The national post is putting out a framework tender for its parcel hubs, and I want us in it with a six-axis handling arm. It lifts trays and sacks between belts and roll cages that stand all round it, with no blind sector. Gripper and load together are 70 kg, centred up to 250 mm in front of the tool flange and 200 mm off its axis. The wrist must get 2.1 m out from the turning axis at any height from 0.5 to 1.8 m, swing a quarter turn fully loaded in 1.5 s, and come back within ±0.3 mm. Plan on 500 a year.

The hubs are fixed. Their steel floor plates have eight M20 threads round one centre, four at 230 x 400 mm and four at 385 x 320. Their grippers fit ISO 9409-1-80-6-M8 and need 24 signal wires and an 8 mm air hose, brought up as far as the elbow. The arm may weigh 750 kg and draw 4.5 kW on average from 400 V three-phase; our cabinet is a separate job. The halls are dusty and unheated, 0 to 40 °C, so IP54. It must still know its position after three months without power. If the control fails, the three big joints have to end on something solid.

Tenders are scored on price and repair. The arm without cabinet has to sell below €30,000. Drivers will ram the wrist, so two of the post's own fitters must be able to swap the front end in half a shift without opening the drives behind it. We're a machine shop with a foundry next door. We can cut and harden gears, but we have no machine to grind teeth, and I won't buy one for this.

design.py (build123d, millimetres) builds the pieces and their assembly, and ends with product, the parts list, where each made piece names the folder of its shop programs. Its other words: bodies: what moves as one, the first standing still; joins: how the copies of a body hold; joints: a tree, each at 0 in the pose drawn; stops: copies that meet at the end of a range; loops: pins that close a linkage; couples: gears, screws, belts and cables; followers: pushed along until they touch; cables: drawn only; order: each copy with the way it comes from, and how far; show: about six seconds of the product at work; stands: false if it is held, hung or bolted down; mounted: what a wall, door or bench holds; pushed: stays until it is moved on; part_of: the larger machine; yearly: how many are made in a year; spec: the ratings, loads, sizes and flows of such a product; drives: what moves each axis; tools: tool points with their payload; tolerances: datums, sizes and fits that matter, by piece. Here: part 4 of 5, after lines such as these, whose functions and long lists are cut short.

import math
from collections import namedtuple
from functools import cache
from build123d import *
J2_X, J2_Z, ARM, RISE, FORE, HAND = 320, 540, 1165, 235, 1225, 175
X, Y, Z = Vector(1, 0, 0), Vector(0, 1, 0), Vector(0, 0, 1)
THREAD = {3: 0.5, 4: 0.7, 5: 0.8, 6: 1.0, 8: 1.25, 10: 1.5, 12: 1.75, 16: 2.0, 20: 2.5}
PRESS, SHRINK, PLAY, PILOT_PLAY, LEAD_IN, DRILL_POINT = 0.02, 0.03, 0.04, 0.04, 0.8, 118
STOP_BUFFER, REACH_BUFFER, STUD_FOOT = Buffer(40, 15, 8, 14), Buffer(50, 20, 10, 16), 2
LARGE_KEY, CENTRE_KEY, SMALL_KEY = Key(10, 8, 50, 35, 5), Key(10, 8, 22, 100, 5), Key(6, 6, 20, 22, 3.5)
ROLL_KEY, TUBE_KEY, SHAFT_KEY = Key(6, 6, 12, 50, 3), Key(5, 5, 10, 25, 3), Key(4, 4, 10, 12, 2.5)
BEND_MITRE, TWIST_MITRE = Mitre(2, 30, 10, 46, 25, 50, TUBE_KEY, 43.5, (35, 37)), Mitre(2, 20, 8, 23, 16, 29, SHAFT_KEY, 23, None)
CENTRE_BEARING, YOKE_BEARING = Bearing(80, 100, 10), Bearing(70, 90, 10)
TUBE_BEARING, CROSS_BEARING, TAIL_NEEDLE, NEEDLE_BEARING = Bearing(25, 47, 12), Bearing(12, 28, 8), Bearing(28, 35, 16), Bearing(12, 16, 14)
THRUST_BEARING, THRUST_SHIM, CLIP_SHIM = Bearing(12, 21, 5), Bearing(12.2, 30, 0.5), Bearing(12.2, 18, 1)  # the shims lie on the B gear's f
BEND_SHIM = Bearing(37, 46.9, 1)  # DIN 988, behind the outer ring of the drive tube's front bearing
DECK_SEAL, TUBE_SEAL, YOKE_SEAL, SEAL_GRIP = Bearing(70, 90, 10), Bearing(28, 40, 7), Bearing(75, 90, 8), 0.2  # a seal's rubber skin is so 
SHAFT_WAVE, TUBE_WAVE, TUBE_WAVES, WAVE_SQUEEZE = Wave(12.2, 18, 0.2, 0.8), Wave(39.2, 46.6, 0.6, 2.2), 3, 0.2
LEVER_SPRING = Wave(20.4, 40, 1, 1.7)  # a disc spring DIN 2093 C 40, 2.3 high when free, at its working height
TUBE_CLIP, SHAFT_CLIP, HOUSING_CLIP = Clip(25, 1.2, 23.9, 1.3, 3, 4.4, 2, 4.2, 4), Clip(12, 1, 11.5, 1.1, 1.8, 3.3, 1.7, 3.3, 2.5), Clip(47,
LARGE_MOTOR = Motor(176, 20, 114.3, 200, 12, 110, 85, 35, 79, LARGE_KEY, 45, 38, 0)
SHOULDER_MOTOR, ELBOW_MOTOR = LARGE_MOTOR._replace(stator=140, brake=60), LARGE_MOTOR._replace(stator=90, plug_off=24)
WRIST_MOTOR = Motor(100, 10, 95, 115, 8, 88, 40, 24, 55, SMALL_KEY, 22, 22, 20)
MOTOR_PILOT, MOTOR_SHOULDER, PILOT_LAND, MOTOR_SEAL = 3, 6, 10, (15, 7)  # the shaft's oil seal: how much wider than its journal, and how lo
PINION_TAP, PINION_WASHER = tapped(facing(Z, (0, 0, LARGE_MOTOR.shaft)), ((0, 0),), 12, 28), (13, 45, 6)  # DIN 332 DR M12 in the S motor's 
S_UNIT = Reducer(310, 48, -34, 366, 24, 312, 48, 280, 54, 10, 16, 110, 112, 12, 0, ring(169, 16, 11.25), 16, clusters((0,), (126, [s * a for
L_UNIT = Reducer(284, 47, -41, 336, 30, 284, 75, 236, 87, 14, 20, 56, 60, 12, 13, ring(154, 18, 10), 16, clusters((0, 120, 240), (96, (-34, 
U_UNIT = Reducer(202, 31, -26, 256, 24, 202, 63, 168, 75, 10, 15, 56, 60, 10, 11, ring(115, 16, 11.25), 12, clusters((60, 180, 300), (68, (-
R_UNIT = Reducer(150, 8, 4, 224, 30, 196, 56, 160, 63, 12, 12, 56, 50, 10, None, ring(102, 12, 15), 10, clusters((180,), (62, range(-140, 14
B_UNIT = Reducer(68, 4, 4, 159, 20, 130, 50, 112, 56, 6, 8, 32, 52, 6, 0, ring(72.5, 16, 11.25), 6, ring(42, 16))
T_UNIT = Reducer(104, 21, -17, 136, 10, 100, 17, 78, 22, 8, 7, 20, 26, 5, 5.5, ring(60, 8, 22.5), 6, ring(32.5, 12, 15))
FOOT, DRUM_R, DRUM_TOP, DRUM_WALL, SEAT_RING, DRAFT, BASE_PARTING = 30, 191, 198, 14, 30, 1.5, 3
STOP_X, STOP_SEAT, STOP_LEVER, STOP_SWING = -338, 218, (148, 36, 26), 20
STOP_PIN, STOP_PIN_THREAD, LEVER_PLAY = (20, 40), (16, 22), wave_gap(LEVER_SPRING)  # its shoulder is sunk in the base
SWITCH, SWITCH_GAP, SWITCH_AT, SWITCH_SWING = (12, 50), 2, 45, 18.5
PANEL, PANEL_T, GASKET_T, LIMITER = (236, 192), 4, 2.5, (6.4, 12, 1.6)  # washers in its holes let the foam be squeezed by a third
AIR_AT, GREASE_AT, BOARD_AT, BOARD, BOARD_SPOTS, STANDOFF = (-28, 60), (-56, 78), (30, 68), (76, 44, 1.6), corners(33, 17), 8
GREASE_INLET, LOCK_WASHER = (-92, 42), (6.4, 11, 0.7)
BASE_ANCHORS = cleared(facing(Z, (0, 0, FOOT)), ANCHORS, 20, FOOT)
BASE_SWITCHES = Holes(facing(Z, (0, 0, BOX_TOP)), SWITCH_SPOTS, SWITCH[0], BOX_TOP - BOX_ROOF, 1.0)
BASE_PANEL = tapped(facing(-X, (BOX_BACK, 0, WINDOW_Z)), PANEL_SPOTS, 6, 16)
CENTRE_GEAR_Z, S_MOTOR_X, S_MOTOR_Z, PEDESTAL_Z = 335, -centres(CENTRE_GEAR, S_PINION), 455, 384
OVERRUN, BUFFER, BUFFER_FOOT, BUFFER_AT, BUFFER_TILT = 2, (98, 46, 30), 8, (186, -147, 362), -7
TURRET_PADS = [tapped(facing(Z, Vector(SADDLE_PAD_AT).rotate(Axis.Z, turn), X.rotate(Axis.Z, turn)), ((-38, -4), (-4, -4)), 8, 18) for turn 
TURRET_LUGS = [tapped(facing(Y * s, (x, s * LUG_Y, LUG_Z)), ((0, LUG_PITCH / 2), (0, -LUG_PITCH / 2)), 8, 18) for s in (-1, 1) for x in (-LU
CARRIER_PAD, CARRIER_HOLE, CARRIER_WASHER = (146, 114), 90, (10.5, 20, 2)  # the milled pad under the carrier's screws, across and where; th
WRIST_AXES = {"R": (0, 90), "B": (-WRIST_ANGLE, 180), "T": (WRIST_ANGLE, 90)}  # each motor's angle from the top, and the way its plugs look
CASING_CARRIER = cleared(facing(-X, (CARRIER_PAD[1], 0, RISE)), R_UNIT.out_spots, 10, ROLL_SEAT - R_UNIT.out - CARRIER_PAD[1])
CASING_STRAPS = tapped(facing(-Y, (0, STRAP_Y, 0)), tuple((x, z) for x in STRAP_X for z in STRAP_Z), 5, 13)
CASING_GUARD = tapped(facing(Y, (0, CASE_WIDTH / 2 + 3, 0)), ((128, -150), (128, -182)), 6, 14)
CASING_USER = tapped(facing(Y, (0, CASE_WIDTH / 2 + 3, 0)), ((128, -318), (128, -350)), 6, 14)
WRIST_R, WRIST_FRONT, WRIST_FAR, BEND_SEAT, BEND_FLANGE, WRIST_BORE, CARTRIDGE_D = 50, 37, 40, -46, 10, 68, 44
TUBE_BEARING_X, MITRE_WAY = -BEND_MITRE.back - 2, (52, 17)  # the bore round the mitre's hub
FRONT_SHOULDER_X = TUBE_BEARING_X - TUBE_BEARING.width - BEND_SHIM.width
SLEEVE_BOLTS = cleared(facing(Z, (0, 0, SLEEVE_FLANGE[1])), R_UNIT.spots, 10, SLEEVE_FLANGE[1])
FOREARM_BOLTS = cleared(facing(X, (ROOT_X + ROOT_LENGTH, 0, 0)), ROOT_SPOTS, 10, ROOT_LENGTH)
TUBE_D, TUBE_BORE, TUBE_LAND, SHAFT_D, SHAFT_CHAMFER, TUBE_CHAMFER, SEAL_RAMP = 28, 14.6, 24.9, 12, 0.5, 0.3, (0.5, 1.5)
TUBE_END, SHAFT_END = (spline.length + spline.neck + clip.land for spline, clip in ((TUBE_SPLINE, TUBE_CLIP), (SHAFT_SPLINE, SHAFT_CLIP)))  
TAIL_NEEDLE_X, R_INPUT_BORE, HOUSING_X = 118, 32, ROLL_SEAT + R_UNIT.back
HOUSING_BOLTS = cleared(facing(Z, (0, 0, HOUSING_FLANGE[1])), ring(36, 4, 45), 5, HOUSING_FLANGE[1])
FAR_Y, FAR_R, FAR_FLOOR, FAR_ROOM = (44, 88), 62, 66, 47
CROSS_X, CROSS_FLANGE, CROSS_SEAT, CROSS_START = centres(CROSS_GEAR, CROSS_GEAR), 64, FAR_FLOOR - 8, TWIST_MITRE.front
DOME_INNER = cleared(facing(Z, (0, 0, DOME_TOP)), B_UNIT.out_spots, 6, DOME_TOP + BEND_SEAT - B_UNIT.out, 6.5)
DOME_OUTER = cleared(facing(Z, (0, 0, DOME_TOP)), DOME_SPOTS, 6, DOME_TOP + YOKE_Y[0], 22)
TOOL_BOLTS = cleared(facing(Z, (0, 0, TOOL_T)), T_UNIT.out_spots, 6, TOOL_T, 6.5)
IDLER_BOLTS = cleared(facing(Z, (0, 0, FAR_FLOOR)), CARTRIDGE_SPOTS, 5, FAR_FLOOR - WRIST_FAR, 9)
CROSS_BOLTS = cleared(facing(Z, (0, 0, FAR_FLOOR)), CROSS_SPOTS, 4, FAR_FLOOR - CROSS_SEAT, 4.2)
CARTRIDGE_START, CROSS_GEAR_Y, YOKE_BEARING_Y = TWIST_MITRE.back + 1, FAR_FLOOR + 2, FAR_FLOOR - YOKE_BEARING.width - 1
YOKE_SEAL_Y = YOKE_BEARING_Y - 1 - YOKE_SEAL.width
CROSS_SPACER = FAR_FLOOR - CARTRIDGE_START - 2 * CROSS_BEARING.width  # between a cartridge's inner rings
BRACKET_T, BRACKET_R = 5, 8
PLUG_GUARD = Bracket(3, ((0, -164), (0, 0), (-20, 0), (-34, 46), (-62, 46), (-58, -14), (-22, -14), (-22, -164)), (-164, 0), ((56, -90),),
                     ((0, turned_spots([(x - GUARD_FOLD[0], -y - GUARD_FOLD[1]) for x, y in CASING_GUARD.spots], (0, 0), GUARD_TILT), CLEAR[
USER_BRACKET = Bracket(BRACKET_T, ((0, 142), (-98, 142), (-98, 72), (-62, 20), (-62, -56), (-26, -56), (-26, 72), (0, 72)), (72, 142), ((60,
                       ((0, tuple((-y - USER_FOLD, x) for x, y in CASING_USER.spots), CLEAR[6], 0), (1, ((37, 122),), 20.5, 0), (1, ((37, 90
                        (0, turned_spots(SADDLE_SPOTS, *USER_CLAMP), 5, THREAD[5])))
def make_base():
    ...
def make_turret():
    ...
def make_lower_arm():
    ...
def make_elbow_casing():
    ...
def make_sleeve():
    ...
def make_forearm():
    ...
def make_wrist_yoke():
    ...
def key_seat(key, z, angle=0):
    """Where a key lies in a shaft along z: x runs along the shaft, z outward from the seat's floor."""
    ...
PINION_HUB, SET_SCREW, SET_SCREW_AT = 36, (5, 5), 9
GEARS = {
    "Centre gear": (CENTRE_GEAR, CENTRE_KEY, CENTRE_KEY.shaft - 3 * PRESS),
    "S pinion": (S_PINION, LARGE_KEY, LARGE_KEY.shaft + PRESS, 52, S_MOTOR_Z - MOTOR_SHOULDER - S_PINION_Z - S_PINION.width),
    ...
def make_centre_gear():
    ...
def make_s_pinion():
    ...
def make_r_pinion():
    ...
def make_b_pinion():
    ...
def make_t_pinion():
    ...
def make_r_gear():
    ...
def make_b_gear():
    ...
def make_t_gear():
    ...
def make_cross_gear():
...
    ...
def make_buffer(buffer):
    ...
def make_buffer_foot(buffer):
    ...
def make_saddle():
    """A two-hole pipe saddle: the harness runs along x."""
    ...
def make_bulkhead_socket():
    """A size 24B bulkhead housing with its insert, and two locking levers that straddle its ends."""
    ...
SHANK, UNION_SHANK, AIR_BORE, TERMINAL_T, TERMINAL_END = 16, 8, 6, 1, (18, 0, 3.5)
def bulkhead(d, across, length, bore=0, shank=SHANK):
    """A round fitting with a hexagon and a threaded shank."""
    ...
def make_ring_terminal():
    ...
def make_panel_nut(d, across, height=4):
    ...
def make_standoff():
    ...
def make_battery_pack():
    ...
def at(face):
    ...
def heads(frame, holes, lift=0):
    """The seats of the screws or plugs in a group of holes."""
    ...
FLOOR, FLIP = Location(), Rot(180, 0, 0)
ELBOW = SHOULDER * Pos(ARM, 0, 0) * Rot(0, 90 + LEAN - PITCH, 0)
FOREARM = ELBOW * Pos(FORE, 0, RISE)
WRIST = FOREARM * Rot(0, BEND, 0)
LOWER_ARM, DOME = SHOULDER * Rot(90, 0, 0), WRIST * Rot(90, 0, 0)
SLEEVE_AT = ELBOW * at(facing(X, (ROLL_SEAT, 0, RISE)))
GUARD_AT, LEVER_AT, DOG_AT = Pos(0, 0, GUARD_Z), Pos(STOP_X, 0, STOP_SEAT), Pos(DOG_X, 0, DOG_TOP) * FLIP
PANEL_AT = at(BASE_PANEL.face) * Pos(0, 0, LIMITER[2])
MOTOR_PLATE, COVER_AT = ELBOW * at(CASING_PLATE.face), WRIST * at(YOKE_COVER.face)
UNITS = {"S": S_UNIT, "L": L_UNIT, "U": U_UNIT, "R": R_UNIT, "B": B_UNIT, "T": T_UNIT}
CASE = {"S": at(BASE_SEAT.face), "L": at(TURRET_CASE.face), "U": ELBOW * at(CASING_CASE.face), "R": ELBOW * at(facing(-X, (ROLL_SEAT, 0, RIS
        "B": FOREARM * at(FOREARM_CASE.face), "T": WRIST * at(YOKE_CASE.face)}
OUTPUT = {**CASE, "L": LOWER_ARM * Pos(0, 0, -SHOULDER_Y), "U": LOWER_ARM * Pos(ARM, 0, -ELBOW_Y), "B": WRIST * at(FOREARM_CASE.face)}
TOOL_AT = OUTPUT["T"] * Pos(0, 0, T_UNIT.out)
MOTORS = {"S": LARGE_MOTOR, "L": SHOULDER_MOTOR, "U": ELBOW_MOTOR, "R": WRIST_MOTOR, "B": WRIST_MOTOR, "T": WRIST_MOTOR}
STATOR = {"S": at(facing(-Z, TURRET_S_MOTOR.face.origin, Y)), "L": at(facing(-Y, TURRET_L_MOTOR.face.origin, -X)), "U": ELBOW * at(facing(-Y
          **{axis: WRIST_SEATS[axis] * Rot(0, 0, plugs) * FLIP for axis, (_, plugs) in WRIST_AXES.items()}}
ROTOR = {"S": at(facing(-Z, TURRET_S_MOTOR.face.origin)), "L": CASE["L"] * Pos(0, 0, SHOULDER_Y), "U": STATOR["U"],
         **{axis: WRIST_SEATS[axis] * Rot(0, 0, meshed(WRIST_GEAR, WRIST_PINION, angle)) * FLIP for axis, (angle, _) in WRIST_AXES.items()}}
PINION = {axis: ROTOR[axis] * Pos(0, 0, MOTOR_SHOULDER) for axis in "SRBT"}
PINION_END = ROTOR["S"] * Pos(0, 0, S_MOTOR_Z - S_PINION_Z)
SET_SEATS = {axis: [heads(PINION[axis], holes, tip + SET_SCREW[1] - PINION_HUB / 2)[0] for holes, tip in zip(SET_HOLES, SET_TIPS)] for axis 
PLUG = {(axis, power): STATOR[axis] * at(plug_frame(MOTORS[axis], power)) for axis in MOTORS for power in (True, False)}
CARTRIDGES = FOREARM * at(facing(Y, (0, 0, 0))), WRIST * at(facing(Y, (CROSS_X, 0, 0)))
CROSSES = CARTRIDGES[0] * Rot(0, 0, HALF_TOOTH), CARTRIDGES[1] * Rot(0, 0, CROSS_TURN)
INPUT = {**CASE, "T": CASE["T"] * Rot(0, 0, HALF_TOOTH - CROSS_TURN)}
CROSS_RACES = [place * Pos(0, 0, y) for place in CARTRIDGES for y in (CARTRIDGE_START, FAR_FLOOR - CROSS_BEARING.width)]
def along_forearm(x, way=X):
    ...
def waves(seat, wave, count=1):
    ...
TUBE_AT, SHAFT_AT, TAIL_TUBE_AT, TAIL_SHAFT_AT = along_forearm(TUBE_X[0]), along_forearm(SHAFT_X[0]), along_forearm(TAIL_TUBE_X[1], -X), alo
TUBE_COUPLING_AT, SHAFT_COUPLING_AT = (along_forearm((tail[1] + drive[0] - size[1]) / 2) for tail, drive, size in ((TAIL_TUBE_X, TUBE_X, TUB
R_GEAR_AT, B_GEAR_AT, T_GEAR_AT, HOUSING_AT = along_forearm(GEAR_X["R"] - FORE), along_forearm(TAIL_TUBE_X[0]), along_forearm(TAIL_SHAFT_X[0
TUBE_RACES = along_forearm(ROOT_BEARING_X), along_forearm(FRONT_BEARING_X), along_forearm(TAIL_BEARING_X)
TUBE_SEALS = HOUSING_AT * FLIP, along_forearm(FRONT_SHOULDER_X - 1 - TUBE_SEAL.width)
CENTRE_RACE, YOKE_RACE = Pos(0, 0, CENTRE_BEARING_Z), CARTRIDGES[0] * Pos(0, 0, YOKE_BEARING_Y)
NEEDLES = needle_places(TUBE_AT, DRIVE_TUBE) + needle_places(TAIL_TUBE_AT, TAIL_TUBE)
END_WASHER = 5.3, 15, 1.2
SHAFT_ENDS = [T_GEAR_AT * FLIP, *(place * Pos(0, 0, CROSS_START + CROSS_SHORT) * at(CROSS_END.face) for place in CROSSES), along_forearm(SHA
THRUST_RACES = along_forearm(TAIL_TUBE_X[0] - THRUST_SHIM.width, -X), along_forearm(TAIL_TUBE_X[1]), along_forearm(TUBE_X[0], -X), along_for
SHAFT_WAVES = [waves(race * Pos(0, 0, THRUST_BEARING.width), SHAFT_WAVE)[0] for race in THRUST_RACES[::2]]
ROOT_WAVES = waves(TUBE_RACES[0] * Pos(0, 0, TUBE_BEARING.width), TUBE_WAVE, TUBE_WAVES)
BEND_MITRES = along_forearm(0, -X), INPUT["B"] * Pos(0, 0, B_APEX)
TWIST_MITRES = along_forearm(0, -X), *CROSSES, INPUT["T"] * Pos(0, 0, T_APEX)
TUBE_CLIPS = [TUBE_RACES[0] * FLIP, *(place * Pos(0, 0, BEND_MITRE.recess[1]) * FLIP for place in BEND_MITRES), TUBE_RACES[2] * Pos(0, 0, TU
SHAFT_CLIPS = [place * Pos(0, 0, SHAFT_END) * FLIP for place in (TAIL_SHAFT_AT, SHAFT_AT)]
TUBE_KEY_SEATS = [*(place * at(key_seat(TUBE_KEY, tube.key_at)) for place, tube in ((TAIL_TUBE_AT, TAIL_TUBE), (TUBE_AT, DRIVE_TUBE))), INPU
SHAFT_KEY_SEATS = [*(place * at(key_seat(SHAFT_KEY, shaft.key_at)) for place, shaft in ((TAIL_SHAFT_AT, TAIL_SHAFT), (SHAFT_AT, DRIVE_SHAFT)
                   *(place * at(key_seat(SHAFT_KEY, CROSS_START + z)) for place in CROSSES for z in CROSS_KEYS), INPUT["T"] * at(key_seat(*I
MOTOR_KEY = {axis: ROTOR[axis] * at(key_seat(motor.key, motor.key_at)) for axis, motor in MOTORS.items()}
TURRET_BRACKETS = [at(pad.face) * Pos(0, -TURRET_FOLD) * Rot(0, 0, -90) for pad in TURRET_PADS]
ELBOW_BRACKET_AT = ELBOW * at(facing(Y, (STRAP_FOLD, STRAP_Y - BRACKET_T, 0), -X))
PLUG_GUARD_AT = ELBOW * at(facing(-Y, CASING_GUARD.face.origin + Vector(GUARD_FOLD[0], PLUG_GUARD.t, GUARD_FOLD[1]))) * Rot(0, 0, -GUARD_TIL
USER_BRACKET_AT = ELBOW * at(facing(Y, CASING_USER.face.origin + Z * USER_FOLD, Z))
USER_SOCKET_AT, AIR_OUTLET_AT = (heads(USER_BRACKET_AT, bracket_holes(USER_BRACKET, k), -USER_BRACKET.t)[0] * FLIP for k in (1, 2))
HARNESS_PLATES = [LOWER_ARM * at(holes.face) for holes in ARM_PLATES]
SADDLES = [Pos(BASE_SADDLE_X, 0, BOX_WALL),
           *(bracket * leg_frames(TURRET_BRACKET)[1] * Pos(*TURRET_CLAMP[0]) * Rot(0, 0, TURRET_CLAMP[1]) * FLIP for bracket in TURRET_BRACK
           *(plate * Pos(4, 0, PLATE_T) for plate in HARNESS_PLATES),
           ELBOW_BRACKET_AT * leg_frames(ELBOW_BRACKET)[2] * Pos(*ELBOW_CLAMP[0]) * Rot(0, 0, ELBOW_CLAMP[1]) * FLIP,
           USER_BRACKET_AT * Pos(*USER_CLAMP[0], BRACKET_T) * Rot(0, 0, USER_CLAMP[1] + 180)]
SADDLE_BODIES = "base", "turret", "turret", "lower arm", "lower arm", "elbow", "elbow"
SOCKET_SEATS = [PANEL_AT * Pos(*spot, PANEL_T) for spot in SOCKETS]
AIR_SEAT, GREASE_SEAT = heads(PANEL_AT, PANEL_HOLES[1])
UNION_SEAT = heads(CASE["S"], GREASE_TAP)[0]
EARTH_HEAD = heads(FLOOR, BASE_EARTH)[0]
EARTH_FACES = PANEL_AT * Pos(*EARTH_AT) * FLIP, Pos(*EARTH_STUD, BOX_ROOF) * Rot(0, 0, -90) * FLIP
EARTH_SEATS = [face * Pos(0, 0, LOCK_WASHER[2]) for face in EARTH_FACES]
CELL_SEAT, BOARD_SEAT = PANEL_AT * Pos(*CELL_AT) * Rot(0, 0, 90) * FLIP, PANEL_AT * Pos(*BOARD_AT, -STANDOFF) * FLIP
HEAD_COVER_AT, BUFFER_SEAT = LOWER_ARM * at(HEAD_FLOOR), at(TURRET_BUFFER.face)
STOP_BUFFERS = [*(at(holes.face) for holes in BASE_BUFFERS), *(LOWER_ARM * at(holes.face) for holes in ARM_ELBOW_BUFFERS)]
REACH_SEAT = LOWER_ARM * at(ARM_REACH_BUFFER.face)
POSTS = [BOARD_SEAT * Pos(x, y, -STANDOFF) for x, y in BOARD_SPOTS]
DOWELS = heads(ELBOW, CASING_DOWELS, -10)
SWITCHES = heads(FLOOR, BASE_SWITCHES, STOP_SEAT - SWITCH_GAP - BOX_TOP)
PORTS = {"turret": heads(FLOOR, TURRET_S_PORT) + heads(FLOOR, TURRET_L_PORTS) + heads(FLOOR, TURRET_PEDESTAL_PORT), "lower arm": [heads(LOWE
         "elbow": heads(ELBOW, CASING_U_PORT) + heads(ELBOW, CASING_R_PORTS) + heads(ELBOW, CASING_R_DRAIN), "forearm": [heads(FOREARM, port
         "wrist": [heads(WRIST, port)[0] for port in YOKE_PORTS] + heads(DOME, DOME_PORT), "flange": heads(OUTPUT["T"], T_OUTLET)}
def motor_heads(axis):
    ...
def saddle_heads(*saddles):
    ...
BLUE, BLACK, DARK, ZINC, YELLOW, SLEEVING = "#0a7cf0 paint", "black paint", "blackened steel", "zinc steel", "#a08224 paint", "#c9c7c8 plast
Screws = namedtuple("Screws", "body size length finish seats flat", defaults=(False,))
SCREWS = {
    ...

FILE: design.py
    "Harness plate screw with thread lock": Screws("lower arm", 6, 16, ZINC, [seat for plate in HARNESS_PLATES for seat in heads(plate, HARNESS_HOLES[0])]),

    "Arm saddle screw with thread lock": Screws("lower arm", 5, 8, ZINC, saddle_heads(*SADDLES[3:5])),
    "U case screw": Screws("elbow", 10, 35, BLUE, heads(CASE["U"], case_holes(U_UNIT))),
    "U motor screw": Screws("elbow", 12, 40, ZINC, motor_heads("U")),
    "R carrier screw": Screws("elbow", 10, 40, DARK, heads(ELBOW, CASING_CARRIER, CARRIER_WASHER[2])),
    "Motor plate screw": Screws("elbow", 8, 25, BLUE, heads(MOTOR_PLATE, PLATE_HOLES)),
    "Wrist motor screw": Screws("elbow", 8, 25, ZINC, [seat for axis in WRIST_AXES for seat in motor_heads(axis)]),
    "Elbow bracket screw with thread lock": Screws("elbow", 5, 12, ZINC, heads(ELBOW, CASING_STRAPS, BRACKET_T), True),
    "Elbow saddle screw with thread lock": Screws("elbow", 5, 8, ZINC, saddle_heads(SADDLES[5])),
    "End saddle screw with thread lock": Screws("elbow", 5, 8, ZINC, saddle_heads(SADDLES[6])),
    "Plug guard screw with thread lock": Screws("elbow", 6, 12, ZINC, heads(ELBOW, CASING_GUARD, PLUG_GUARD.t)),
    "User bracket screw with thread lock": Screws("elbow", 6, 16, ZINC, heads(ELBOW, CASING_USER, USER_BRACKET.t)),
    "Housing screw with thread lock": Screws("forearm", 5, 16, DARK, heads(HOUSING_AT, HOUSING_BOLTS)),
    "Sleeve screw": Screws("forearm", 10, 35, BLUE, heads(SLEEVE_AT, SLEEVE_BOLTS)),
    "Forearm screw": Screws("forearm", 10, 120, BLUE, heads(FOREARM, FOREARM_BOLTS)),
    "B case screw": Screws("forearm", 6, 30, DARK, heads(CASE["B"], case_holes(B_UNIT))),
    "Idler screw": Screws("forearm", 5, 25, DARK, heads(CARTRIDGES[0], IDLER_BOLTS)),
    "Dome inner screw": Screws("wrist", 6, 20, BLUE, heads(DOME, DOME_INNER)),
    "Dome outer screw with thread lock": Screws("wrist", 6, 20, BLUE, heads(DOME, DOME_OUTER)),
    "Cross screw": Screws("wrist", 4, 12, DARK, heads(CARTRIDGES[1], CROSS_BOLTS)),
    "Cover screw": Screws("wrist", 4, 12, BLUE, heads(COVER_AT, COVER_HOLES)),
    "T case screw": Screws("wrist", 5, 16, BLUE, heads(CASE["T"], case_holes(T_UNIT))),
    "Flange screw": Screws("flange", 6, 20, DARK, heads(TOOL_AT, TOOL_BOLTS)),
}


def screws(name):
    group = SCREWS[name]
    return [(seat, (make_flat_screw if group.flat else make_cap_screw)(group.size, group.length)) for seat in group.seats]


def main_races(axis):
    return [CASE[axis] * Pos(0, 0, z) for z in stack(UNITS[axis])[0:3:2]]


def motor_seal_seat(axis):
    return STATOR[axis] * Pos(0, 0, MOTOR_PILOT - MOTOR_SEAL[1])


def seal_seat(axis):
    return CASE[axis] * Pos(0, 0, UNITS[axis].nose) * FLIP


if __name__ == "__main__":
    assembly = Compound(children=[
        FLOOR * make_base(),  # Base-1
        FLOOR * make_turret(),  # Turret-1
        LOWER_ARM * make_lower_arm(),  # Lower arm-1
        HEAD_COVER_AT * make_head_cover(),  # Head cover-1
        ELBOW * make_elbow_casing(),  # Elbow casing-1
        MOTOR_PLATE * make_motor_plate(),  # Motor plate-1
        SLEEVE_AT * make_sleeve(),  # Sleeve-1
        FOREARM * make_forearm(),  # Forearm-1
        WRIST * make_wrist_yoke(),  # Wrist yoke-1
        DOME * make_wrist_dome(),  # Wrist dome-1
        COVER_AT * make_gear_cover(),  # Gear cover-1
        TOOL_AT * make_tool_flange(),  # Tool flange-1
        CASE["S"] * make_reducer_case(S_UNIT),  # S reducer case-1
        OUTPUT["S"] * make_reducer_output(S_UNIT),  # S reducer output-1
        INPUT["S"] * make_reducer_input(S_UNIT),  # S reducer input-1
        *[race * make_main_bearing(S_UNIT) for race in main_races("S")],  # S main bearing
        seal_seat("S") * make_reducer_seal(S_UNIT),  # S reducer seal-1
        CASE["S"] * make_reducer_o_ring(S_UNIT),  # S reducer O-ring-1
        CASE["L"] * make_reducer_case(L_UNIT),  # L reducer case-1
        OUTPUT["L"] * make_reducer_output(L_UNIT),  # L reducer output-1
        INPUT["L"] * make_reducer_input(L_UNIT),  # L reducer input-1
        *[race * make_main_bearing(L_UNIT) for race in main_races("L")],  # L main bearing
        seal_seat("L") * make_reducer_seal(L_UNIT),  # L reducer seal-1
        CASE["L"] * make_reducer_o_ring(L_UNIT),  # L reducer O-ring-1
        CASE["U"] * make_reducer_case(U_UNIT),  # U reducer case-1
        OUTPUT["U"] * make_reducer_output(U_UNIT),  # U reducer output-1
        INPUT["U"] * make_reducer_input(U_UNIT),  # U reducer input-1
        *[race * make_main_bearing(U_UNIT) for race in main_races("U")],  # U main bearing
        seal_seat("U") * make_reducer_seal(U_UNIT),  # U reducer seal-1
        CASE["U"] * make_reducer_o_ring(U_UNIT),  # U reducer O-ring-1
        CASE["R"] * make_reducer_case(R_UNIT),  # R reducer case-1
        OUTPUT["R"] * make_reducer_output(R_UNIT),  # R reducer output-1
        INPUT["R"] * make_reducer_input(R_UNIT),  # R reducer input-1
        *[race * make_main_bearing(R_UNIT) for race in main_races("R")],  # R main bearing
        seal_seat("R") * make_reducer_seal(R_UNIT),  # R reducer seal-1
        CASE["B"] * make_reducer_case(B_UNIT),  # B reducer case-1
        OUTPUT["B"] * make_reducer_output(B_UNIT),  # B reducer output-1
        INPUT["B"] * make_reducer_input(B_UNIT),  # B reducer input-1
        *[race * make_main_bearing(B_UNIT) for race in main_races("B")],  # B main bearing
        seal_seat("B") * make_reducer_seal(B_UNIT),  # B reducer seal-1
        CASE["T"] * make_reducer_case(T_UNIT),  # T reducer case-1
        OUTPUT["T"] * make_reducer_output(T_UNIT),  # T reducer output-1
        INPUT["T"] * make_reducer_input(T_UNIT),  # T reducer input-1
        *[race * make_main_bearing(T_UNIT) for race in main_races("T")],  # T main bearing
        seal_seat("T") * make_reducer_seal(T_UNIT),  # T reducer seal-1
        CASE["T"] * make_reducer_o_ring(T_UNIT),  # T reducer O-ring-1
        STATOR["S"] * make_motor_stator(LARGE_MOTOR),  # Main motor stator-1
        ROTOR["S"] * make_motor_rotor(LARGE_MOTOR),  # Main motor rotor-1
        STATOR["S"] * make_motor_brake(LARGE_MOTOR),  # Main motor brake-1
        STATOR["S"] * make_motor_encoder(LARGE_MOTOR),  # Main motor encoder-1
        motor_seal_seat("S") * make_motor_seal(LARGE_MOTOR),  # Main motor seal-1
        STATOR["L"] * make_motor_stator(SHOULDER_MOTOR),  # Shoulder motor stator-1
        ROTOR["L"] * make_motor_rotor(SHOULDER_MOTOR),  # Shoulder motor rotor-1
        STATOR["L"] * make_motor_brake(SHOULDER_MOTOR),  # Shoulder motor brake-1
        STATOR["L"] * make_motor_encoder(SHOULDER_MOTOR),  # Shoulder motor encoder-1
        motor_seal_seat("L") * make_motor_seal(SHOULDER_MOTOR),  # Shoulder motor seal-1
        STATOR["U"] * make_motor_stator(ELBOW_MOTOR),  # Elbow motor stator-1
        ROTOR["U"] * make_motor_rotor(ELBOW_MOTOR),  # Elbow motor rotor-1
        STATOR["U"] * make_motor_brake(ELBOW_MOTOR),  # Elbow motor brake-1
        STATOR["U"] * make_motor_encoder(ELBOW_MOTOR),  # Elbow motor encoder-1
        motor_seal_seat("U") * make_motor_seal(ELBOW_MOTOR),  # Elbow motor seal-1
        *[STATOR[axis] * make_motor_stator(WRIST_MOTOR) for axis in "RBT"],  # Wrist motor stator
        *[ROTOR[axis] * make_motor_rotor(WRIST_MOTOR) for axis in "RBT"],  # Wrist motor rotor
        *[STATOR[axis] * make_motor_brake(WRIST_MOTOR) for axis in "RBT"],  # Wrist motor brake
        *[STATOR[axis] * make_motor_encoder(WRIST_MOTOR) for axis in "RBT"],  # Wrist motor encoder
        *[motor_seal_seat(axis) * make_motor_seal(WRIST_MOTOR) for axis in "RBT"],  # Wrist motor seal
        *[PLUG[axis, True] * make_motor_plug(LARGE_MOTOR.plug) for axis in "SLU"],  # Large power plug
        *[PLUG[axis, True] * make_motor_plug(WRIST_MOTOR.plug) for axis in "RBT"],  # Small power plug
        *[PLUG[axis, False] * make_motor_plug(plug_d(motor, False)) for axis, motor in MOTORS.items()],  # Encoder plug
        *[MOTOR_KEY[axis] * make_key(LARGE_KEY) for axis in "SLU"],  # Large motor key
        *[MOTOR_KEY[axis] * make_key(SMALL_KEY) for axis in "RBT"],  # Wrist motor key
        GUARD_AT * make_guard_tube(),  # Guard tube-1
        Pos(0, 0, CENTRE_GEAR_Z) * make_centre_gear(),  # Centre gear-1
        INPUT["S"] * at(key_seat(*INPUT_KEYS[S_UNIT])) * make_key(CENTRE_KEY),  # Centre key-1
        CENTRE_RACE * make_inner_ring(CENTRE_BEARING),  # Centre bearing inner ring-1
        CENTRE_RACE * make_outer_ring(CENTRE_BEARING),  # Centre bearing outer ring-1
        CENTRE_RACE * Pos(0, 0, CENTRE_BEARING.width + DECK_SEAL.width + 1) * FLIP * lip_seal(*DECK_SEAL),  # Deck seal-1
        PINION["S"] * make_s_pinion(),  # S pinion-1
        PINION_END * make_washer(*PINION_WASHER),  # Pinion washer-1
        PINION["R"] * make_r_pinion(),  # R pinion-1
        PINION["B"] * make_b_pinion(),  # B pinion-1
        PINION["T"] * make_t_pinion(),  # T pinion-1
        *[seat * make_set_screw(*SET_SCREW) for seats in SET_SEATS.values() for seat in seats],  # Set screw with thread lock
        R_GEAR_AT * make_r_gear(),  # R gear-1
        INPUT["R"] * at(key_seat(*INPUT_KEYS[R_UNIT])) * make_key(ROLL_KEY),  # R key-1
        B_GEAR_AT * make_b_gear(),  # B gear-1
        T_GEAR_AT * make_t_gear(),  # T gear-1
        TUBE_AT * make_drive_tube(),  # Drive tube-1
        SHAFT_AT * make_drive_shaft(),  # Drive shaft-1
        TAIL_TUBE_AT * make_tail_tube(),  # Tail tube-1
        TAIL_SHAFT_AT * make_tail_shaft(),  # Tail shaft-1
        TUBE_COUPLING_AT * make_tube_coupling(),  # Tube coupling-1
        SHAFT_COUPLING_AT * make_shaft_coupling(),  # Shaft coupling-1
        HOUSING_AT * make_tail_housing(),  # Tail housing-1
        HOUSING_AT * Pos(0, 0, HOUSING_GROOVE) * make_circlip(HOUSING_CLIP),  # Housing circlip-1
        *[place * make_circlip(TUBE_CLIP) for place in TUBE_CLIPS],  # Tube circlip
        *[place * make_circlip(SHAFT_CLIP) for place in SHAFT_CLIPS],  # Shaft circlip
        SHAFT_AT * Pos(0, 0, SHAFT_END) * make_washer(*CLIP_SHIM),  # Circlip shim-1
        along_forearm(TAIL_NEEDLE_X - FORE) * make_washer(TUBE_D + PLAY, *TAIL_NEEDLE[1:]),  # Tail needle bearing-1
        *[race * make_inner_ring(TUBE_BEARING) for race in TUBE_RACES],  # Tube bearing inner ring
        *[race * make_outer_ring(TUBE_BEARING) for race in TUBE_RACES],  # Tube bearing outer ring
        *[place * make_washer(SHAFT_D + PLAY, *NEEDLE_BEARING[1:]) for place in NEEDLES],  # Needle bearing
        along_forearm(TUBE_BEARING_X) * make_washer(TUBE_BEARING.bore + 0.1, 30, 2),  # Tube spacer-1
        along_forearm(FRONT_SHOULDER_X) * make_washer(*BEND_SHIM),  # B mitre shim-1
        *[place * lip_seal(*TUBE_SEAL) for place in TUBE_SEALS],  # Tube seal
        *[place * make_wave_washer(TUBE_WAVE) for place in ROOT_WAVES],  # Bearing wave washer
        B_GEAR_AT * FLIP * make_washer(*THRUST_SHIM),  # Thrust shim-1
        *[race * make_thrust_ring(False) for race in THRUST_RACES],  # Thrust housing ring
        *[race * Pos(0, 0, THRUST_BEARING.width) * FLIP * make_thrust_ring(True) for race in THRUST_RACES],  # Thrust shaft ring
        *[place * make_wave_washer(SHAFT_WAVE) for place in SHAFT_WAVES],  # Wave washer
        *[place * make_mitre(BEND_MITRE) for place in BEND_MITRES],  # B mitre gear
        *[place * make_mitre(TWIST_MITRE) for place in TWIST_MITRES],  # T mitre gear
        *[place * make_key(TUBE_KEY) for place in TUBE_KEY_SEATS],  # Tube key
        *[place * make_key(SHAFT_KEY) for place in SHAFT_KEY_SEATS],  # Shaft key
        CARTRIDGES[0] * make_idler_cartridge(),  # Idler cartridge-1
        CARTRIDGES[1] * make_cross_cartridge(),  # Cross cartridge-1
        *[place * Pos(0, 0, CROSS_START) * make_cross_shaft() for place in CROSSES],  # Cross shaft
        *[place * Pos(0, 0, CROSS_GEAR_Y) * make_cross_gear() for place in CROSSES],  # Cross gear
        *[race * make_inner_ring(CROSS_BEARING) for race in CROSS_RACES],  # Cross bearing inner ring
        *[race * make_outer_ring(CROSS_BEARING) for race in CROSS_RACES],  # Cross bearing outer ring
        *[place * Pos(0, 0, TWIST_MITRE.back) * make_washer(SHAFT_D + 0.1, 16, 1) for place in CROSSES],  # Mitre shim
        *[race * Pos(0, 0, CROSS_BEARING.width) * make_washer(SHAFT_D + 0.1, 16, CROSS_SPACER) for race in CROSS_RACES[::2]],  # Bearing spacer
        *[place * Pos(0, 0, FAR_FLOOR) * make_washer(SHAFT_D + 0.1, 16, 2) for place in CROSSES],  # Gear spacer
        *[end * make_washer(*END_WASHER) for end in SHAFT_ENDS],  # End washer
        *[end * Pos(0, 0, END_WASHER[2]) * make_cap_screw(5, 12) for end in SHAFT_ENDS],  # End screw
        YOKE_RACE * make_inner_ring(YOKE_BEARING),  # Yoke bearing inner ring-1
        YOKE_RACE * make_outer_ring(YOKE_BEARING),  # Yoke bearing outer ring-1
        CARTRIDGES[0] * Pos(0, 0, YOKE_SEAL_Y) * lip_seal(YOKE_SEAL.bore, YOKE_SEAL.outside + SEAL_GRIP, YOKE_SEAL.width),  # Yoke seal-1
        along_forearm(WRIST_FRONT) * make_end_cap(),  # End cap-1
        *[place * make_dowel() for place in DOWELS],  # Plate dowel
        *[place * make_washer(*CARRIER_WASHER) for place in heads(ELBOW, CASING_CARRIER)],  # Carrier washer
        *[port * make_grease_plug() for group in PORTS.values() for port in group],  # Grease plug
        LEVER_AT * make_stop_lever(),  # Stop lever-1
        LEVER_AT * Pos(0, 0, STOP_LEVER[2] + LEVER_PLAY) * make_stop_pin(),  # Stop pin-1
        waves(LEVER_AT * Pos(0, 0, STOP_LEVER[2]), LEVER_SPRING)[0] * make_disc_spring(LEVER_SPRING),  # Lever disc spring-1
        *[place * make_overrun_switch() for place in SWITCHES],  # Overrun switch
        *[place * make_panel_nut(SWITCH[0], 17) for place in heads(FLOOR, BASE_SWITCHES)],  # Switch nut
        DOG_AT * make_stop_dog(),  # Stop dog-1
        BUFFER_SEAT * Pos(0, 0, BUFFER_FOOT) * make_shoulder_buffer(),  # Shoulder buffer-1
        BUFFER_SEAT * make_shoulder_buffer_foot(),  # Shoulder buffer foot-1
        REACH_SEAT * make_buffer(REACH_BUFFER),  # Reach buffer-1
        REACH_SEAT * make_buffer_foot(REACH_BUFFER),  # Reach buffer foot-1
        *[place * make_buffer(STOP_BUFFER) for place in STOP_BUFFERS],  # Stop buffer
        *[place * make_buffer_foot(STOP_BUFFER) for place in STOP_BUFFERS],  # Stop buffer foot
        *[at(lug.face) * make_lug_cover() for lug in TURRET_LUGS],  # Lug cover
        *[place * make_turret_bracket() for place in TURRET_BRACKETS],  # Turret bracket
        *[plate * make_harness_plate() for plate in HARNESS_PLATES],  # Harness plate
        ELBOW_BRACKET_AT * make_elbow_bracket(),  # Elbow bracket-1
        PLUG_GUARD_AT * make_plug_guard(),  # Plug guard-1
        USER_BRACKET_AT * make_user_bracket(),  # User bracket-1
        USER_SOCKET_AT * bulkhead(20, 26, 18),  # User socket-1
        USER_SOCKET_AT * Pos(0, 0, -USER_BRACKET.t - 4) * make_panel_nut(20, 26),  # User socket nut-1
        *[saddle * make_saddle() for saddle in SADDLES],  # Saddle
        at(BASE_PANEL.face) * Pos(0, 0, (LIMITER[2] - GASKET_T) / 2) * make_plate_gasket(),  # Plate gasket-1
        PANEL_AT * make_connector_plate(),  # Connector plate-1
        *[place * make_washer(*LIMITER) for place in heads(FLOOR, BASE_PANEL)],  # Gasket limiter
        SOCKET_SEATS[0] * make_bulkhead_socket(),  # Signal socket-1
        SOCKET_SEATS[1] * make_bulkhead_socket(),  # Power socket-1
        *[place * make_washer(*LOCK_WASHER) for place in (*EARTH_FACES, EARTH_HEAD)],  # Earth washer
        *[place * make_ring_terminal() for place in EARTH_SEATS],  # Earth terminal
        *[place * Pos(0, 0, TERMINAL_T) * make_panel_nut(6, 10, 5.2) for place in EARTH_SEATS],  # Earth nut
        UNION_SEAT * bulkhead(10, 13, 14, 4, UNION_SHANK),  # Grease union-1
        GREASE_SEAT * bulkhead(14, 17, 20, 4),  # Grease nipple-1
        GREASE_SEAT * Pos(0, 0, -PANEL_T - 4) * make_panel_nut(14, 17),  # Grease nipple nut-1
        *[place * bulkhead(14, 17, 16, AIR_BORE) for place in (AIR_SEAT, AIR_OUTLET_AT)],  # Air fitting
        *[place * Pos(0, 0, -t - 4) * make_panel_nut(14, 17) for place, t in ((AIR_SEAT, PANEL_T), (AIR_OUTLET_AT, USER_BRACKET.t))],  # Air fitting nut
        *[post * make_standoff() for post in POSTS],  # Standoff

        BOARD_SEAT * make_battery_board(),  # Battery board-1
        CELL_SEAT * make_battery_pack(),  # Battery pack-1
        *[place * make_washer(21, 37, 3) for place in heads(FLOOR, BASE_ANCHORS)],  # Floor washer
        *[place * make_cap_screw(20, FOOT + 3) for place in heads(FLOOR, BASE_ANCHORS, 3)],  # Floor bolt
        *[seat * screw for seat, screw in screws("S case screw")],  # S case screw
        *[seat * screw for seat, screw in screws("Guard screw")],  # Guard screw
        *[seat * screw for seat, screw in screws("Panel screw with thread lock")],  # Panel screw with thread lock
        *[seat * screw for seat, screw in screws("Socket screw")],  # Socket screw
        *[seat * screw for seat, screw in screws("Earth screw")],  # Earth screw
        *[seat * screw for seat, screw in screws("Base earth screw")],  # Base earth screw
        *[seat * screw for seat, screw in screws("Base saddle screw with thread lock")],  # Base saddle screw with thread lock
        *[seat * screw for seat, screw in screws("Board screw")],  # Board screw
        *[seat * screw for seat, screw in screws("Battery screw")],  # Battery screw
        *[seat * screw for seat, screw in screws("Pinion screw with thread lock")],  # Pinion screw with thread lock
        *[seat * screw for seat, screw in screws("Turret screw")],  # Turret screw
        *[seat * screw for seat, screw in screws("S motor screw")],  # S motor screw
        *[seat * screw for seat, screw in screws("L motor screw")],  # L motor screw
        *[seat * screw for seat, screw in screws("L case screw")],  # L case screw
        *[seat * screw for seat, screw in screws("Buffer screw")],  # Buffer screw
        *[seat * screw for seat, screw in screws("Dog screw")],  # Dog screw
        *[seat * screw for seat, screw in screws("Near lug screw with thread lock")],  # Near lug screw with thread lock
        *[seat * screw for seat, screw in screws("Far lug screw with thread lock")],  # Far lug screw with thread lock
        *[seat * screw for seat, screw in screws("Turret bracket screw with thread lock")],  # Turret bracket screw with thread lock
        *[seat * screw for seat, screw in screws("Far saddle screw with thread lock")],  # Far saddle screw with thread lock
        *[seat * screw for seat, screw in screws("Turret saddle screw with thread lock")],  # Turret saddle screw with thread lock
        *[seat * screw for seat, screw in screws("Arm foot screw")],  # Arm foot screw
        *[seat * screw for seat, screw in screws("Arm head screw")],  # Arm head screw
        *[seat * screw for seat, screw in screws("Head cover screw with thread lock")],  # Head cover screw with thread lock
        *[seat * screw for seat, screw in screws("Harness plate screw with thread lock")],  # Harness plate screw with thread lock
        *[seat * screw for seat, screw in screws("Arm saddle screw with thread lock")],  # Arm saddle screw with thread lock
        *[seat * screw for seat, screw in screws("U case screw")],  # U case screw
        *[seat * screw for seat, screw in screws("U motor screw")],  # U motor screw
        *[seat * screw for seat, screw in screws("R carrier screw")],  # R carrier screw
        *[seat * screw for seat, screw in screws("Motor plate screw")],  # Motor plate screw
        *[seat * screw for seat, screw in screws("Wrist motor screw")],  # Wrist motor screw
        *[seat * screw for seat, screw in screws("Elbow bracket screw with thread lock")],  # Elbow bracket screw with thread lock
        *[seat * screw for seat, screw in screws("Elbow saddle screw with thread lock")],  # Elbow saddle screw with thread lock
        *[seat * screw for seat, screw in screws("End saddle screw with thread lock")],  # End saddle screw with thread lock
        *[seat * screw for seat, screw in screws("Plug guard screw with thread lock")],  # Plug guard screw with thread lock
        *[seat * screw for seat, screw in screws("User bracket screw with thread lock")],  # User bracket screw with thread lock
        *[seat * screw for seat, screw in screws("Housing screw with thread lock")],  # Housing screw with thread lock
        *[seat * screw for seat, screw in screws("Sleeve screw")],  # Sleeve screw
        *[seat * screw for seat, screw in screws("Forearm screw")],  # Forearm screw
        *[seat * screw for seat, screw in screws("B case screw")],  # B case screw
        *[seat * screw for seat, screw in screws("Idler screw")],  # Idler screw
        *[seat * screw for seat, screw in screws("Dome inner screw")],  # Dome inner screw
        *[seat * screw for seat, screw in screws("Dome outer screw with thread lock")],  # Dome outer screw with thread lock
        *[seat * screw for seat, screw in screws("Cross screw")],  # Cross screw
        *[seat * screw for seat, screw in screws("Cover screw")],  # Cover screw
        *[seat * screw for seat, screw in screws("T case screw")],  # T case screw
        *[seat * screw for seat, screw in screws("Flange screw")],  # Flange screw
    ])


# ================================================================ the product
def xyz(v):
    return [round(c, 9) for c in v]


def spot(frame, *point):
    return xyz((frame * Pos(*point)).position if point else frame.position)


def way(frame, v=Z):
    return xyz((frame * Pos(v)).position - frame.position)


def copies(name, *numbers):
    return [f"{name}-{n}" for n in numbers]


def one(*names):
    return [f"{name}-1" for name in names]


def every(name, places):
    return copies(name, *range(1, len(places) + 1))


def rings(name, *numbers):
    return [f"{name} {side} ring-{n}" for n in numbers or (1,) for side in ("inner", "outer")]


def listed(holes):
    return [{"male": False, "d": holes.d, "pitch": holes.pitch, "from": spot(at(holes.face), x, y, 0), "to": spot(at(holes.face), x, y, -(holes.threaded or holes.depth))} for x, y in holes.spots]


def thread(male, d, pitch, z0, z1):
    return {"male": male, "d": d, "pitch": pitch, "from": [0, 0, z0], "to": [0, 0, z1]}


def made(material, finish, *names):
    return {name: {"folder": name.lower().replace(" ", "_"), "material": material, "finish": finish} for name in names}


def bought(name, material="steel", finish="steel", **more):
    return {"bought": name, "material": material, "finish": finish, **more}


def bearing(name, sold_as):
    return {f"{name} {side} ring": bought(sold_as) for side in ("inner", "outer")}


def circlip(clip, grams):
    return bought(f"{'shaft circlip DIN 471' if clip.groove < clip.d else 'bore circlip DIN 472'} {clip.d} x {clip.t}, groove {clip.groove} x {clip.slot}", "spring steel", "blackened spring steel", flexible=True, grams=grams)


def key(size):
    return bought(f"parallel key DIN6885 A {size.width} x {size.height} x {size.length}")


# Each axis: the links that it joins, its reducer's ratio, the kilograms of its case and output, its rated and peak N m, its degrees a second, and the tilting N m that its main bearings bear.
# With 70 kg at full reach, L's peak tilts S by 14000 N m
Drive = namedtuple("Drive", "on moves ratio kg rated peak speed tilt")
DRIVES = {"S": Drive("base", "turret", 37, (19, 33), 2000, 4900, 180, 15000), "L": Drive("turret", "lower arm", 193, (17, 40), 4900, 11500, 123, 11000), "U": Drive("lower arm", "elbow", 141, (7.5, 15), 1900, 4000, 160, 4000),
          "R": Drive("elbow", "forearm", 71, (5.5, 8), 408, 1000, 230, 3600), "B": Drive("forearm", "wrist", 67, (2.4, 3.9), 408, 1000, 240, 1660), "T": Drive("wrist", "flange", 47, (1.2, 1.6), 206, 510, 350, 900)}
MOTOR_NAMES = {"S": ("Main", 1), "L": ("Shoulder", 1), "U": ("Elbow", 1), "R": ("Wrist", 1), "B": ("Wrist", 2), "T": ("Wrist", 3)}
MOTOR_BODY = {"S": "turret", "L": "turret", "U": "elbow", "R": "elbow", "B": "elbow", "T": "elbow"}


def reducer_pieces(axis):
    unit, drive = UNITS[axis], DRIVES[axis]
    name = f"{'hollow ' * (axis in 'SR')}cycloidal reducer, flange {unit.flange_d}, ratio {drive.ratio}, {drive.rated} N m, with two {'taper roller' if axis in 'SRT' else 'angular'} main bearings for {drive.tilt} N m"
    part = lambda **more: bought(name, **more)
    taps = lambda *groups: [tap for holes in groups for tap in listed(holes)]
    pieces = {"reducer case": part(grams=drive.kg[0] * 1000, finish=DARK if axis == "B" else BLUE, threads=taps(*CASE_TAPS.get(unit, []), *[case_holes(unit)] * (axis == "R"))),
              "reducer output": part(grams=drive.kg[1] * 1000, threads=taps(output_holes(unit), *[T_OUTLET] * (axis == "T"))), "reducer input": part(threads=taps(*[T_INPUT_END] * (axis == "T"))),
              "main bearing": part(), "reducer seal": part(material="rubber NBR", finish="black rubber")}
    if unit.back > 10:
        pieces["reducer O-ring"] = part(material="rubber NBR", finish="black rubber")
    return {f"{axis} {piece}": entry for piece, entry in pieces.items()}


def reducer_case(axis):
    return one(f"{axis} reducer case", f"{axis} reducer seal", *[f"{axis} reducer O-ring"] * (UNITS[axis].back > 10)) + copies(f"{axis} main bearing", 1, 2)


def reducer(axis):
    return reducer_case(axis) + one(f"{axis} reducer output", f"{axis} reducer input")


def motor_pieces(kind, kw, torque, rpm, brake, kg, **shaft):
    name = f"AC servo motor 400 V {kw} kW, {torque} N m, {rpm} rpm at most, with shaft oil seal, 24 V spring brake {brake} N m and absolute encoder"
    parts = {f"{kind} motor {part}": bought(name, finish="steel" if part == "rotor" else BLACK, grams=round(kg * 1000 * share)) for part, share in (("stator", 0.52), ("rotor", 0.26), ("brake", 0.19), ("encoder", 0.03))}
    parts[f"{kind} motor rotor"] |= shaft
    return {**parts, f"{kind} motor seal": bought(name, "rubber FKM", "black rubber")}


def motor(axis, parts=("stator", "rotor", "brake", "encoder", "seal")):
    kind, n = MOTOR_NAMES[axis]
    return [f"{kind} motor {part}-{n}" for part in parts]


def rotor(axis):
    return motor(axis, ["rotor"])[0]


def motor_key(axis):
    return f"Large motor key-{'SLU'.index(axis) + 1}" if axis in "SLU" else f"Wrist motor key-{'RBT'.index(axis) + 1}"


def set_screws(axis):
    return copies("Set screw with thread lock", *(2 * "RBT".index(axis) + n for n in (1, 2)))


def buffer_pieces(name, buffer):
    sold_as = f"polyurethane buffer {buffer.d} x {buffer.height} on a steel foot with stud M{buffer.stud}"
    return {name: bought(sold_as, "TPU", BUFFER_BLUE), f"{name} foot": bought(sold_as, finish=ZINC, threads=[thread(True, buffer.stud, THREAD[buffer.stud], 0, -buffer.length)])}


def buffer(name, *numbers):
    return copies(name, *numbers) + copies(f"{name} foot", *numbers)


def thrust(n):
    return [f"Thrust {side} ring-{n}" for side in ("housing", "shaft")]


def plugs(axis):
    return [f"Large power plug-{'SLU'.index(axis) + 1}" if axis in "SLU" else f"Small power plug-{'RBT'.index(axis) + 1}", f"Encoder plug-{'SLURBT'.index(axis) + 1}"]


PORT_SEATS = [(body, port) for body, group in PORTS.items() for port in group]
BUFFER_BLUE, BLOCK = "#16203a plastic", "polyurethane buffer block {} x {} x {} on a steel foot".format(*BUFFER)
CAST_IRON, CAST_ALLOY, GEAR_STEEL, SHEET = "ductile iron", "aluminium A356", "case-hardening steel 16MnCr5", "structural steel S355"
PIECES = {
    **made(CAST_IRON, BLUE, "Base", "Turret", "Lower arm", "Elbow casing"),  # the elbow casing is EN-GJS-500-7, since its neck would tire in aluminium
    **made(CAST_ALLOY, BLUE, "Sleeve", "Forearm", "Wrist yoke"),  # heat treated to T6 by the foundry before they are machined
    **made("aluminium 6061-T6", BLUE, "Motor plate", "Wrist dome", "Gear cover"),
    **made(GEAR_STEEL, "steel", *GEARS),  # hobbed and hardened; the teeth are not ground after
    **made("steel C45", DARK, "Guard tube"),
    **made("alloy steel 42CrMo4", BLUE, "Stop dog"),  # tempered as sold, so that the lever yields before it
    **made("steel C45", "steel", "Drive tube", "Drive shaft", "Tail shaft", "Cross shaft", "Idler cartridge", "Cross cartridge"),
    **made(GEAR_STEEL, "steel", "Tail tube"),
    **made("alloy steel 42CrMo4", DARK, "Tube coupling", "Shaft coupling"),
    **made("steel C45", DARK, "Tail housing"),
    **made("steel C45", YELLOW, "Tool flange"),
    **made("steel C45", ZINC, "Stop lever"),
    **made(SHEET, BLACK, "Turret bracket", "Harness plate", "Elbow bracket", "Plug guard", "User bracket"),
    **made(SHEET, BLUE, "Connector plate"),
    **made("steel DC01", YELLOW, "Lug cover"),
    **made("steel DC01", BLUE, "Head cover"),
    **made("foam", "black rubber", "Plate gasket"),
    **made("FR4", "green plastic", "Battery board"),
    **{name: entry for axis in UNITS for name, entry in reducer_pieces(axis).items()},
    **motor_pieces("Main", 4.4, 28.4, 4000, 43, 23, threads=listed(PINION_TAP)), **motor_pieces("Shoulder", 5.5, 35, 4000, 50, 30), **motor_pieces("Elbow", 2.9, 18.6, 4000, 43, 17), **motor_pieces("Wrist", 1.5, 4.9, 6000, 7.8, 6.5),
    "Large power plug": bought("keyed angle plug M40, 6 poles, 70 A, 630 V", "aluminium", BLACK, grams=260),
    "Small power plug": bought("keyed angle plug, size 18, 6 poles, 23 A, 500 V", "aluminium", BLACK, grams=60),
    "Encoder plug": bought("keyed angle plug, 10 poles, screened", "aluminium", BLACK, grams=30),
    "Large motor key": key(LARGE_KEY), "Wrist motor key": key(SMALL_KEY), "Centre key": key(CENTRE_KEY), "R key": key(ROLL_KEY), "Tube key": key(TUBE_KEY), "Shaft key": key(SHAFT_KEY),
    **bearing("Centre bearing", "thin section bearing 80 x 100 x 10, radial, 15 kN"), **bearing("Yoke bearing", "thin section bearing 70 x 90 x 10, radial, sealed, 12 kN"),
    **bearing("Tube bearing", "deep groove ball bearing 6005-2RS, 25 x 47 x 12, sealed"), **bearing("Cross bearing", "BEARING 6001"),
    "Needle bearing": bought("drawn cup needle bearing HK1214-2RS, {} x {} x {}, sealed".format(*NEEDLE_BEARING)), "Tail needle bearing": bought("drawn cup needle bearing HK2816, 28 x 35 x 16"),
    "Deck seal": bought("rotary shaft seal 70 x 90 x 10, type A, nbr", "rubber NBR", "black rubber"),
    "Tube seal": bought("rotary shaft seal 28 x 40 x 7, type A, nbr", "rubber NBR", "black rubber"),
    "Yoke seal": bought("rotary shaft seal 75 x 90 x 8, type A, nbr", "rubber NBR", "black rubber"),
    "Tube circlip": circlip(TUBE_CLIP, 1.838), "Shaft circlip": circlip(SHAFT_CLIP, 0.496), "Housing circlip": circlip(HOUSING_CLIP, 6.481),
    "End cap": bought("steel sealing disc 68, pressed in with retaining compound", finish=BLUE),
    "B mitre gear": bought("ground mitre gear, module 2, 30 teeth, case-hardened, ordered with bore 25 N6, recess 35 and keyway 5"),
    "T mitre gear": bought("ground mitre gear, module 2, 20 teeth, case-hardened, ordered with bore 12 P6 and keyway 4"),
    "Tube spacer": bought("spacer ring 25 x 30 x 2, hardened"), "Gear spacer": bought("spacer ring 12 x 16 x 2, hardened"), "Bearing spacer": bought(f"spacer ring 12 x 16 x {CROSS_SPACER}, hardened"),
    "Mitre shim": bought("shim ring 12 x 16 x 1, steel"), "B mitre shim": bought("shim ring DIN 988, 37 x 47 x 1, steel"),  # picked to set the mitres' backlash, drawn at their middle size
    **{f"Thrust {side} ring": bought("ball thrust bearing F12-21M, 12 x 21 x 5, 3.4 kN") for side in ("housing", "shaft")},
    "Thrust shim": bought("shim ring 12 x 30 x 0.5, hardened"), "Circlip shim": bought("shim ring 12 x 18 x 1, steel"),  # picked to set the wave washers' gap, drawn at their middle size
    "Wave washer": bought("wave spring washer 12 x 18 x 0.2, for 12 mm shaft, 25 N", "spring steel", flexible=True, grams=0.216),
    "Bearing wave washer": bought("wave spring washer for bearing 6204, 46.6 x 39.2 x 0.6, 90 N", "spring steel", flexible=True, grams=2.349),
    "Lever disc spring": bought("disc spring DIN 2093 C, 40 x 20.4 x 1, 1020 N", "spring steel 51CrV4", DARK, flexible=True, grams=7.3),
    "Carrier washer": {"bought": "ISO7089 M10", "finish": DARK},  # 300 HV
    "Overrun switch": bought("inductive proximity switch M12x1, 50 long, flush, 3 mm, 24 V two-wire, normally closed, IP67, with lead", "brass", "chrome", grams=30, threads=[thread(True, SWITCH[0], 1, 0, -SWITCH[1])]),
    "Switch nut": bought("panel nut M12x1", "brass", "chrome", threads=[thread(False, SWITCH[0], 1, 0, 4)]),
    "Set screw with thread lock": {"bought": "ISO4026 M{}x{}".format(*SET_SCREW), "finish": DARK},
    "Pinion washer": bought("shaft end washer {} x {} x {}, hardened".format(*PINION_WASHER), finish=DARK),
    "End washer": bought("large washer ISO7093 M5"), "End screw": {"bought": "ISO4762 M5x12", "finish": DARK},
    "Plate dowel": {"bought": "ISO2338 6x20"}, "Floor washer": {"bought": "ISO7089 M20", "finish": ZINC},
    # M20 x 70, of which the part in the floor plate is left out
    "Floor bolt": bought("floor anchor screw, size 20, drawn down to the floor", finish=DARK, hosted=True, threads=[thread(True, 20, THREAD[20], 0, -FOOT - 3)]),
    "Grease plug": bought("taper screw plug DIN906 M10x1, steel, hexagon socket 5", finish=BLUE, threads=[thread(True, 10, 1, 0, -8)]),
    "Stop pin": bought("shoulder screw 20 x 40, M16, ISO 7379, 12.9", finish="zinc flake steel", threads=[thread(True, STOP_PIN_THREAD[0], THREAD[16], -STOP_PIN[1], -STOP_PIN[1] - STOP_PIN_THREAD[1])]),
    "Shoulder buffer": bought(BLOCK, "TPU", BUFFER_BLUE), "Shoulder buffer foot": bought(BLOCK, finish=DARK), **buffer_pieces("Reach buffer", REACH_BUFFER), **buffer_pieces("Stop buffer", STOP_BUFFER),
    "Saddle": bought("two-hole pipe saddle 53, strip 30 x 3", finish=ZINC),
    "Power socket": bought("bulkhead housing size 24B, two levers, with keyed frame for six modules: 2 x 3 poles 70 A, 3 poles 40 A, 2 x 6 poles 16 A, 12 poles 10 A, and earth, 500 V", "aluminium", "grey paint", grams=520),
    "Signal socket": bought("bulkhead housing size 24B, two levers, with keyed insert of 108 poles 10 A and earth", "aluminium", "grey paint", grams=480),
    "Earth terminal": bought("ring terminal for M6, 6 mm2, tinned", "copper", ZINC), "Earth nut": {"bought": "ISO4032 M6", "finish": ZINC}, "Gasket limiter": {"bought": "ISO7089 M6", "finish": ZINC},
    "Earth washer": bought("serrated lock washer DIN 6798 A 6.4, drawn flat", "spring steel", ZINC),
    "Grease union": bought("straight hose union M10x1, 8 mm, with sealing edge", finish=ZINC, threads=[thread(True, 10, 1, 0, -UNION_SHANK)]),
    "Grease nipple": bought("bulkhead hose union M14, 8 mm, with grease nipple and cap", finish=ZINC, threads=[thread(True, 14, 1, 0, -SHANK)]),
    "Grease nipple nut": bought("panel nut M14x1", "brass", "chrome", threads=[thread(False, 14, 1, 0, 4)]),
    "User socket": bought("circular panel socket M20, 24 poles, keyed", "brass", "chrome", threads=[thread(True, 20, 1, 0, -SHANK)]),
    "User socket nut": bought("panel nut M20x1", "brass", "chrome", threads=[thread(False, 20, 1, 0, 4)]),
    "Air fitting": bought("bulkhead push-in air fitting M14, 8 mm", "brass", "chrome", threads=[thread(True, 14, 1, 0, -SHANK)]),
    "Air fitting nut": bought("panel nut M14x1", "brass", "chrome", threads=[thread(False, 14, 1, 0, 4)]),
    "Standoff": bought("male-female hexagon standoff M3 x 8 + 4, 5.5 across flats, brass", "brass", "brass", threads=[thread(True, 3, 0.5, 0, -PANEL_T), thread(False, 3, 0.5, STANDOFF, STANDOFF - 6)]),
    "Battery pack": bought("lithium thionyl chloride battery pack 3.6 V 5.2 Ah, primary, with fuse and keyed lead", "ABS", "dark grey plastic", grams=60),
    **{name: {"bought": f"ISO{10642 if group.flat else 4762} M{group.size}x{group.length}", "finish": group.finish} for name, group in SCREWS.items()},
}

BODIES = {
    "base": one("Base", "Guard tube", "Stop pin", "Lever disc spring") + buffer("Stop buffer", 1, 2) + reducer_case("S") + every("Overrun switch", SWITCHES) + every("Switch nut", SWITCHES),
    "turret": one("Turret", "S reducer output", "Centre bearing outer ring", "Deck seal", "Stop dog") + buffer("Shoulder buffer", 1) + reducer_case("L") + every("Lug cover", TURRET_LUGS) + every("Turret bracket", TURRET_PADS),
    "lower arm": one("Lower arm", "L reducer output", "U reducer output", "Head cover") + copies("Harness plate", 1, 2) + buffer("Reach buffer", 1) + buffer("Stop buffer", 3, 4),
    "elbow": one("Elbow casing", "Motor plate", "R reducer output", "Elbow bracket", "Plug guard", "User bracket", "User socket", "User socket nut") + ["Air fitting-2", "Air fitting nut-2"] + reducer_case("U") + every("Plate dowel", DOWELS)
             + every("Carrier washer", R_UNIT.out_spots),
    "forearm": one("Sleeve", "Forearm", "Tail housing", "Housing circlip", "B mitre shim", "End cap", "Idler cartridge", "Yoke bearing inner ring") + reducer_case("R") + reducer_case("B") + every("Tube seal", TUBE_SEALS)
               + every("Tube bearing outer ring", TUBE_RACES) + every("Bearing wave washer", ROOT_WAVES) + copies("Cross bearing outer ring", 1, 2),
    "wrist": one("Wrist yoke", "Wrist dome", "Gear cover", "B reducer output", "Cross cartridge", "Yoke bearing outer ring", "Yoke seal") + reducer_case("T") + copies("Cross bearing outer ring", 3, 4),
    "flange": one("Tool flange", "T reducer output"),
    "stop lever": one("Stop lever"),
    **{f"{axis} rotor": [rotor(axis), motor_key(axis), f"{axis} reducer input-1" if axis in "LU" else f"{axis} pinion-1"] for axis in MOTORS},
    "S input": one("S reducer input", "Centre gear", "Centre key", "Centre bearing inner ring"),
    "R input": one("R reducer input", "R gear", "R key", "Tail needle bearing"),
    "B gear": one("B gear"),
    "B tube": one("Drive tube", "Tail tube", "Tube coupling", "B mitre gear", "Tube spacer", "Thrust shim") + every("Tube bearing inner ring", TUBE_RACES) + every("Needle bearing", NEEDLES)
              + every("Thrust housing ring", THRUST_RACES) + copies("Tube key", 1, 2) + copies("Tube circlip", 1, 2, 4, 5),
    "B input": ["B reducer input-1", "B mitre gear-2", "Tube key-3", "Tube circlip-3"],
    "T gear": one("T gear"),
    "T shaft": one("Drive shaft", "Tail shaft", "Shaft coupling", "T mitre gear", "Circlip shim") + every("Thrust shaft ring", THRUST_RACES) + copies("End washer", 1, 4) + copies("End screw", 1, 4)
               + [copy for name in ("Wave washer", "Shaft circlip", "Shaft key") for copy in copies(name, 1, 2)],
    "idler shaft": one("Cross shaft", "Mitre shim", "Bearing spacer", "Gear spacer") + ["T mitre gear-2", "End washer-2", "End screw-2"] + copies("Shaft key", 3, 4) + copies("Cross bearing inner ring", 1, 2),
    "idler gear": one("Cross gear"),
    "cross shaft": ["Cross shaft-2", "Cross gear-2", "Mitre shim-2", "Bearing spacer-2", "Gear spacer-2", "T mitre gear-3", "End washer-3", "End screw-3"] + copies("Shaft key", 5, 6) + copies("Cross bearing inner ring", 3, 4),
    "T input": ["T reducer input-1", "T mitre gear-4", "Shaft key-7", "End washer-5", "End screw-5"],
}
BODIES["S rotor"] += one("Pinion washer")
for axis in WRIST_AXES:
    BODIES[f"{axis} rotor"] += set_screws(axis)
for name, group in SCREWS.items():
    BODIES[group.body] += every(name, group.seats)
for axis, body in MOTOR_BODY.items():
    BODIES[body] += motor(axis, ("stator", "brake", "encoder", "seal")) + plugs(axis)
for n, (body, _) in enumerate(PORT_SEATS, 1):
    BODIES[body] += copies("Grease plug", n)
for n, body in enumerate(SADDLE_BODIES, 1):
    BODIES[body] += copies("Saddle", n)

PRESSED = [
    *((motor_key(axis), rotor(axis)) for axis in MOTORS),
    *((part, BODIES[body][0]) for body in ("S input", "R input", "B input", "T input") for part in BODIES[body][1:] if not part.startswith(("End", "Tube circlip"))),
    *((part, "Drive tube-1") for part in ["B mitre gear-1", "Tube key-2"] + copies("Tube bearing inner ring", 1, 2) + copies("Needle bearing", 1, 2, 3)),
    *((part, "Tail tube-1") for part in ["Tube key-1", "Tube bearing inner ring-3"] + copies("Needle bearing", 4, 5, 6)),
    ("T mitre gear-1", "Drive shaft-1"), ("Shaft key-2", "Drive shaft-1"), ("Shaft key-1", "Tail shaft-1"),
    *((part, BODIES[body][0]) for body in ("idler shaft", "cross shaft") for part in BODIES[body] if part.startswith(("T mitre", "Shaft key", "Cross bearing", "Cross gear"))),
    ("Tube seal-2", "Forearm-1"), ("End cap-1", "Forearm-1"),
    *((part, "Idler cartridge-1") for part in one("Cross bearing outer ring", "Yoke bearing inner ring")),
    *((part, "Elbow casing-1") for part in every("Plate dowel", DOWELS)),
    ("Cross bearing outer ring-3", "Cross cartridge-1"), ("Deck seal-1", "Turret-1"), ("Tube seal-1", "Tail housing-1"), ("Yoke seal-1", "Wrist yoke-1"),
]
# These rings go in out of sight, so they slide in, wet with a retaining compound that can be pulled apart; it sets with the ring where its balls hold it.
BONDED = [("Centre bearing outer ring-1", "Turret-1"), ("Yoke bearing outer ring-1", "Wrist yoke-1")]
# The buffer block is sold bonded to its foot.
BONDED += [("Shoulder buffer-1", "Shoulder buffer foot-1")]
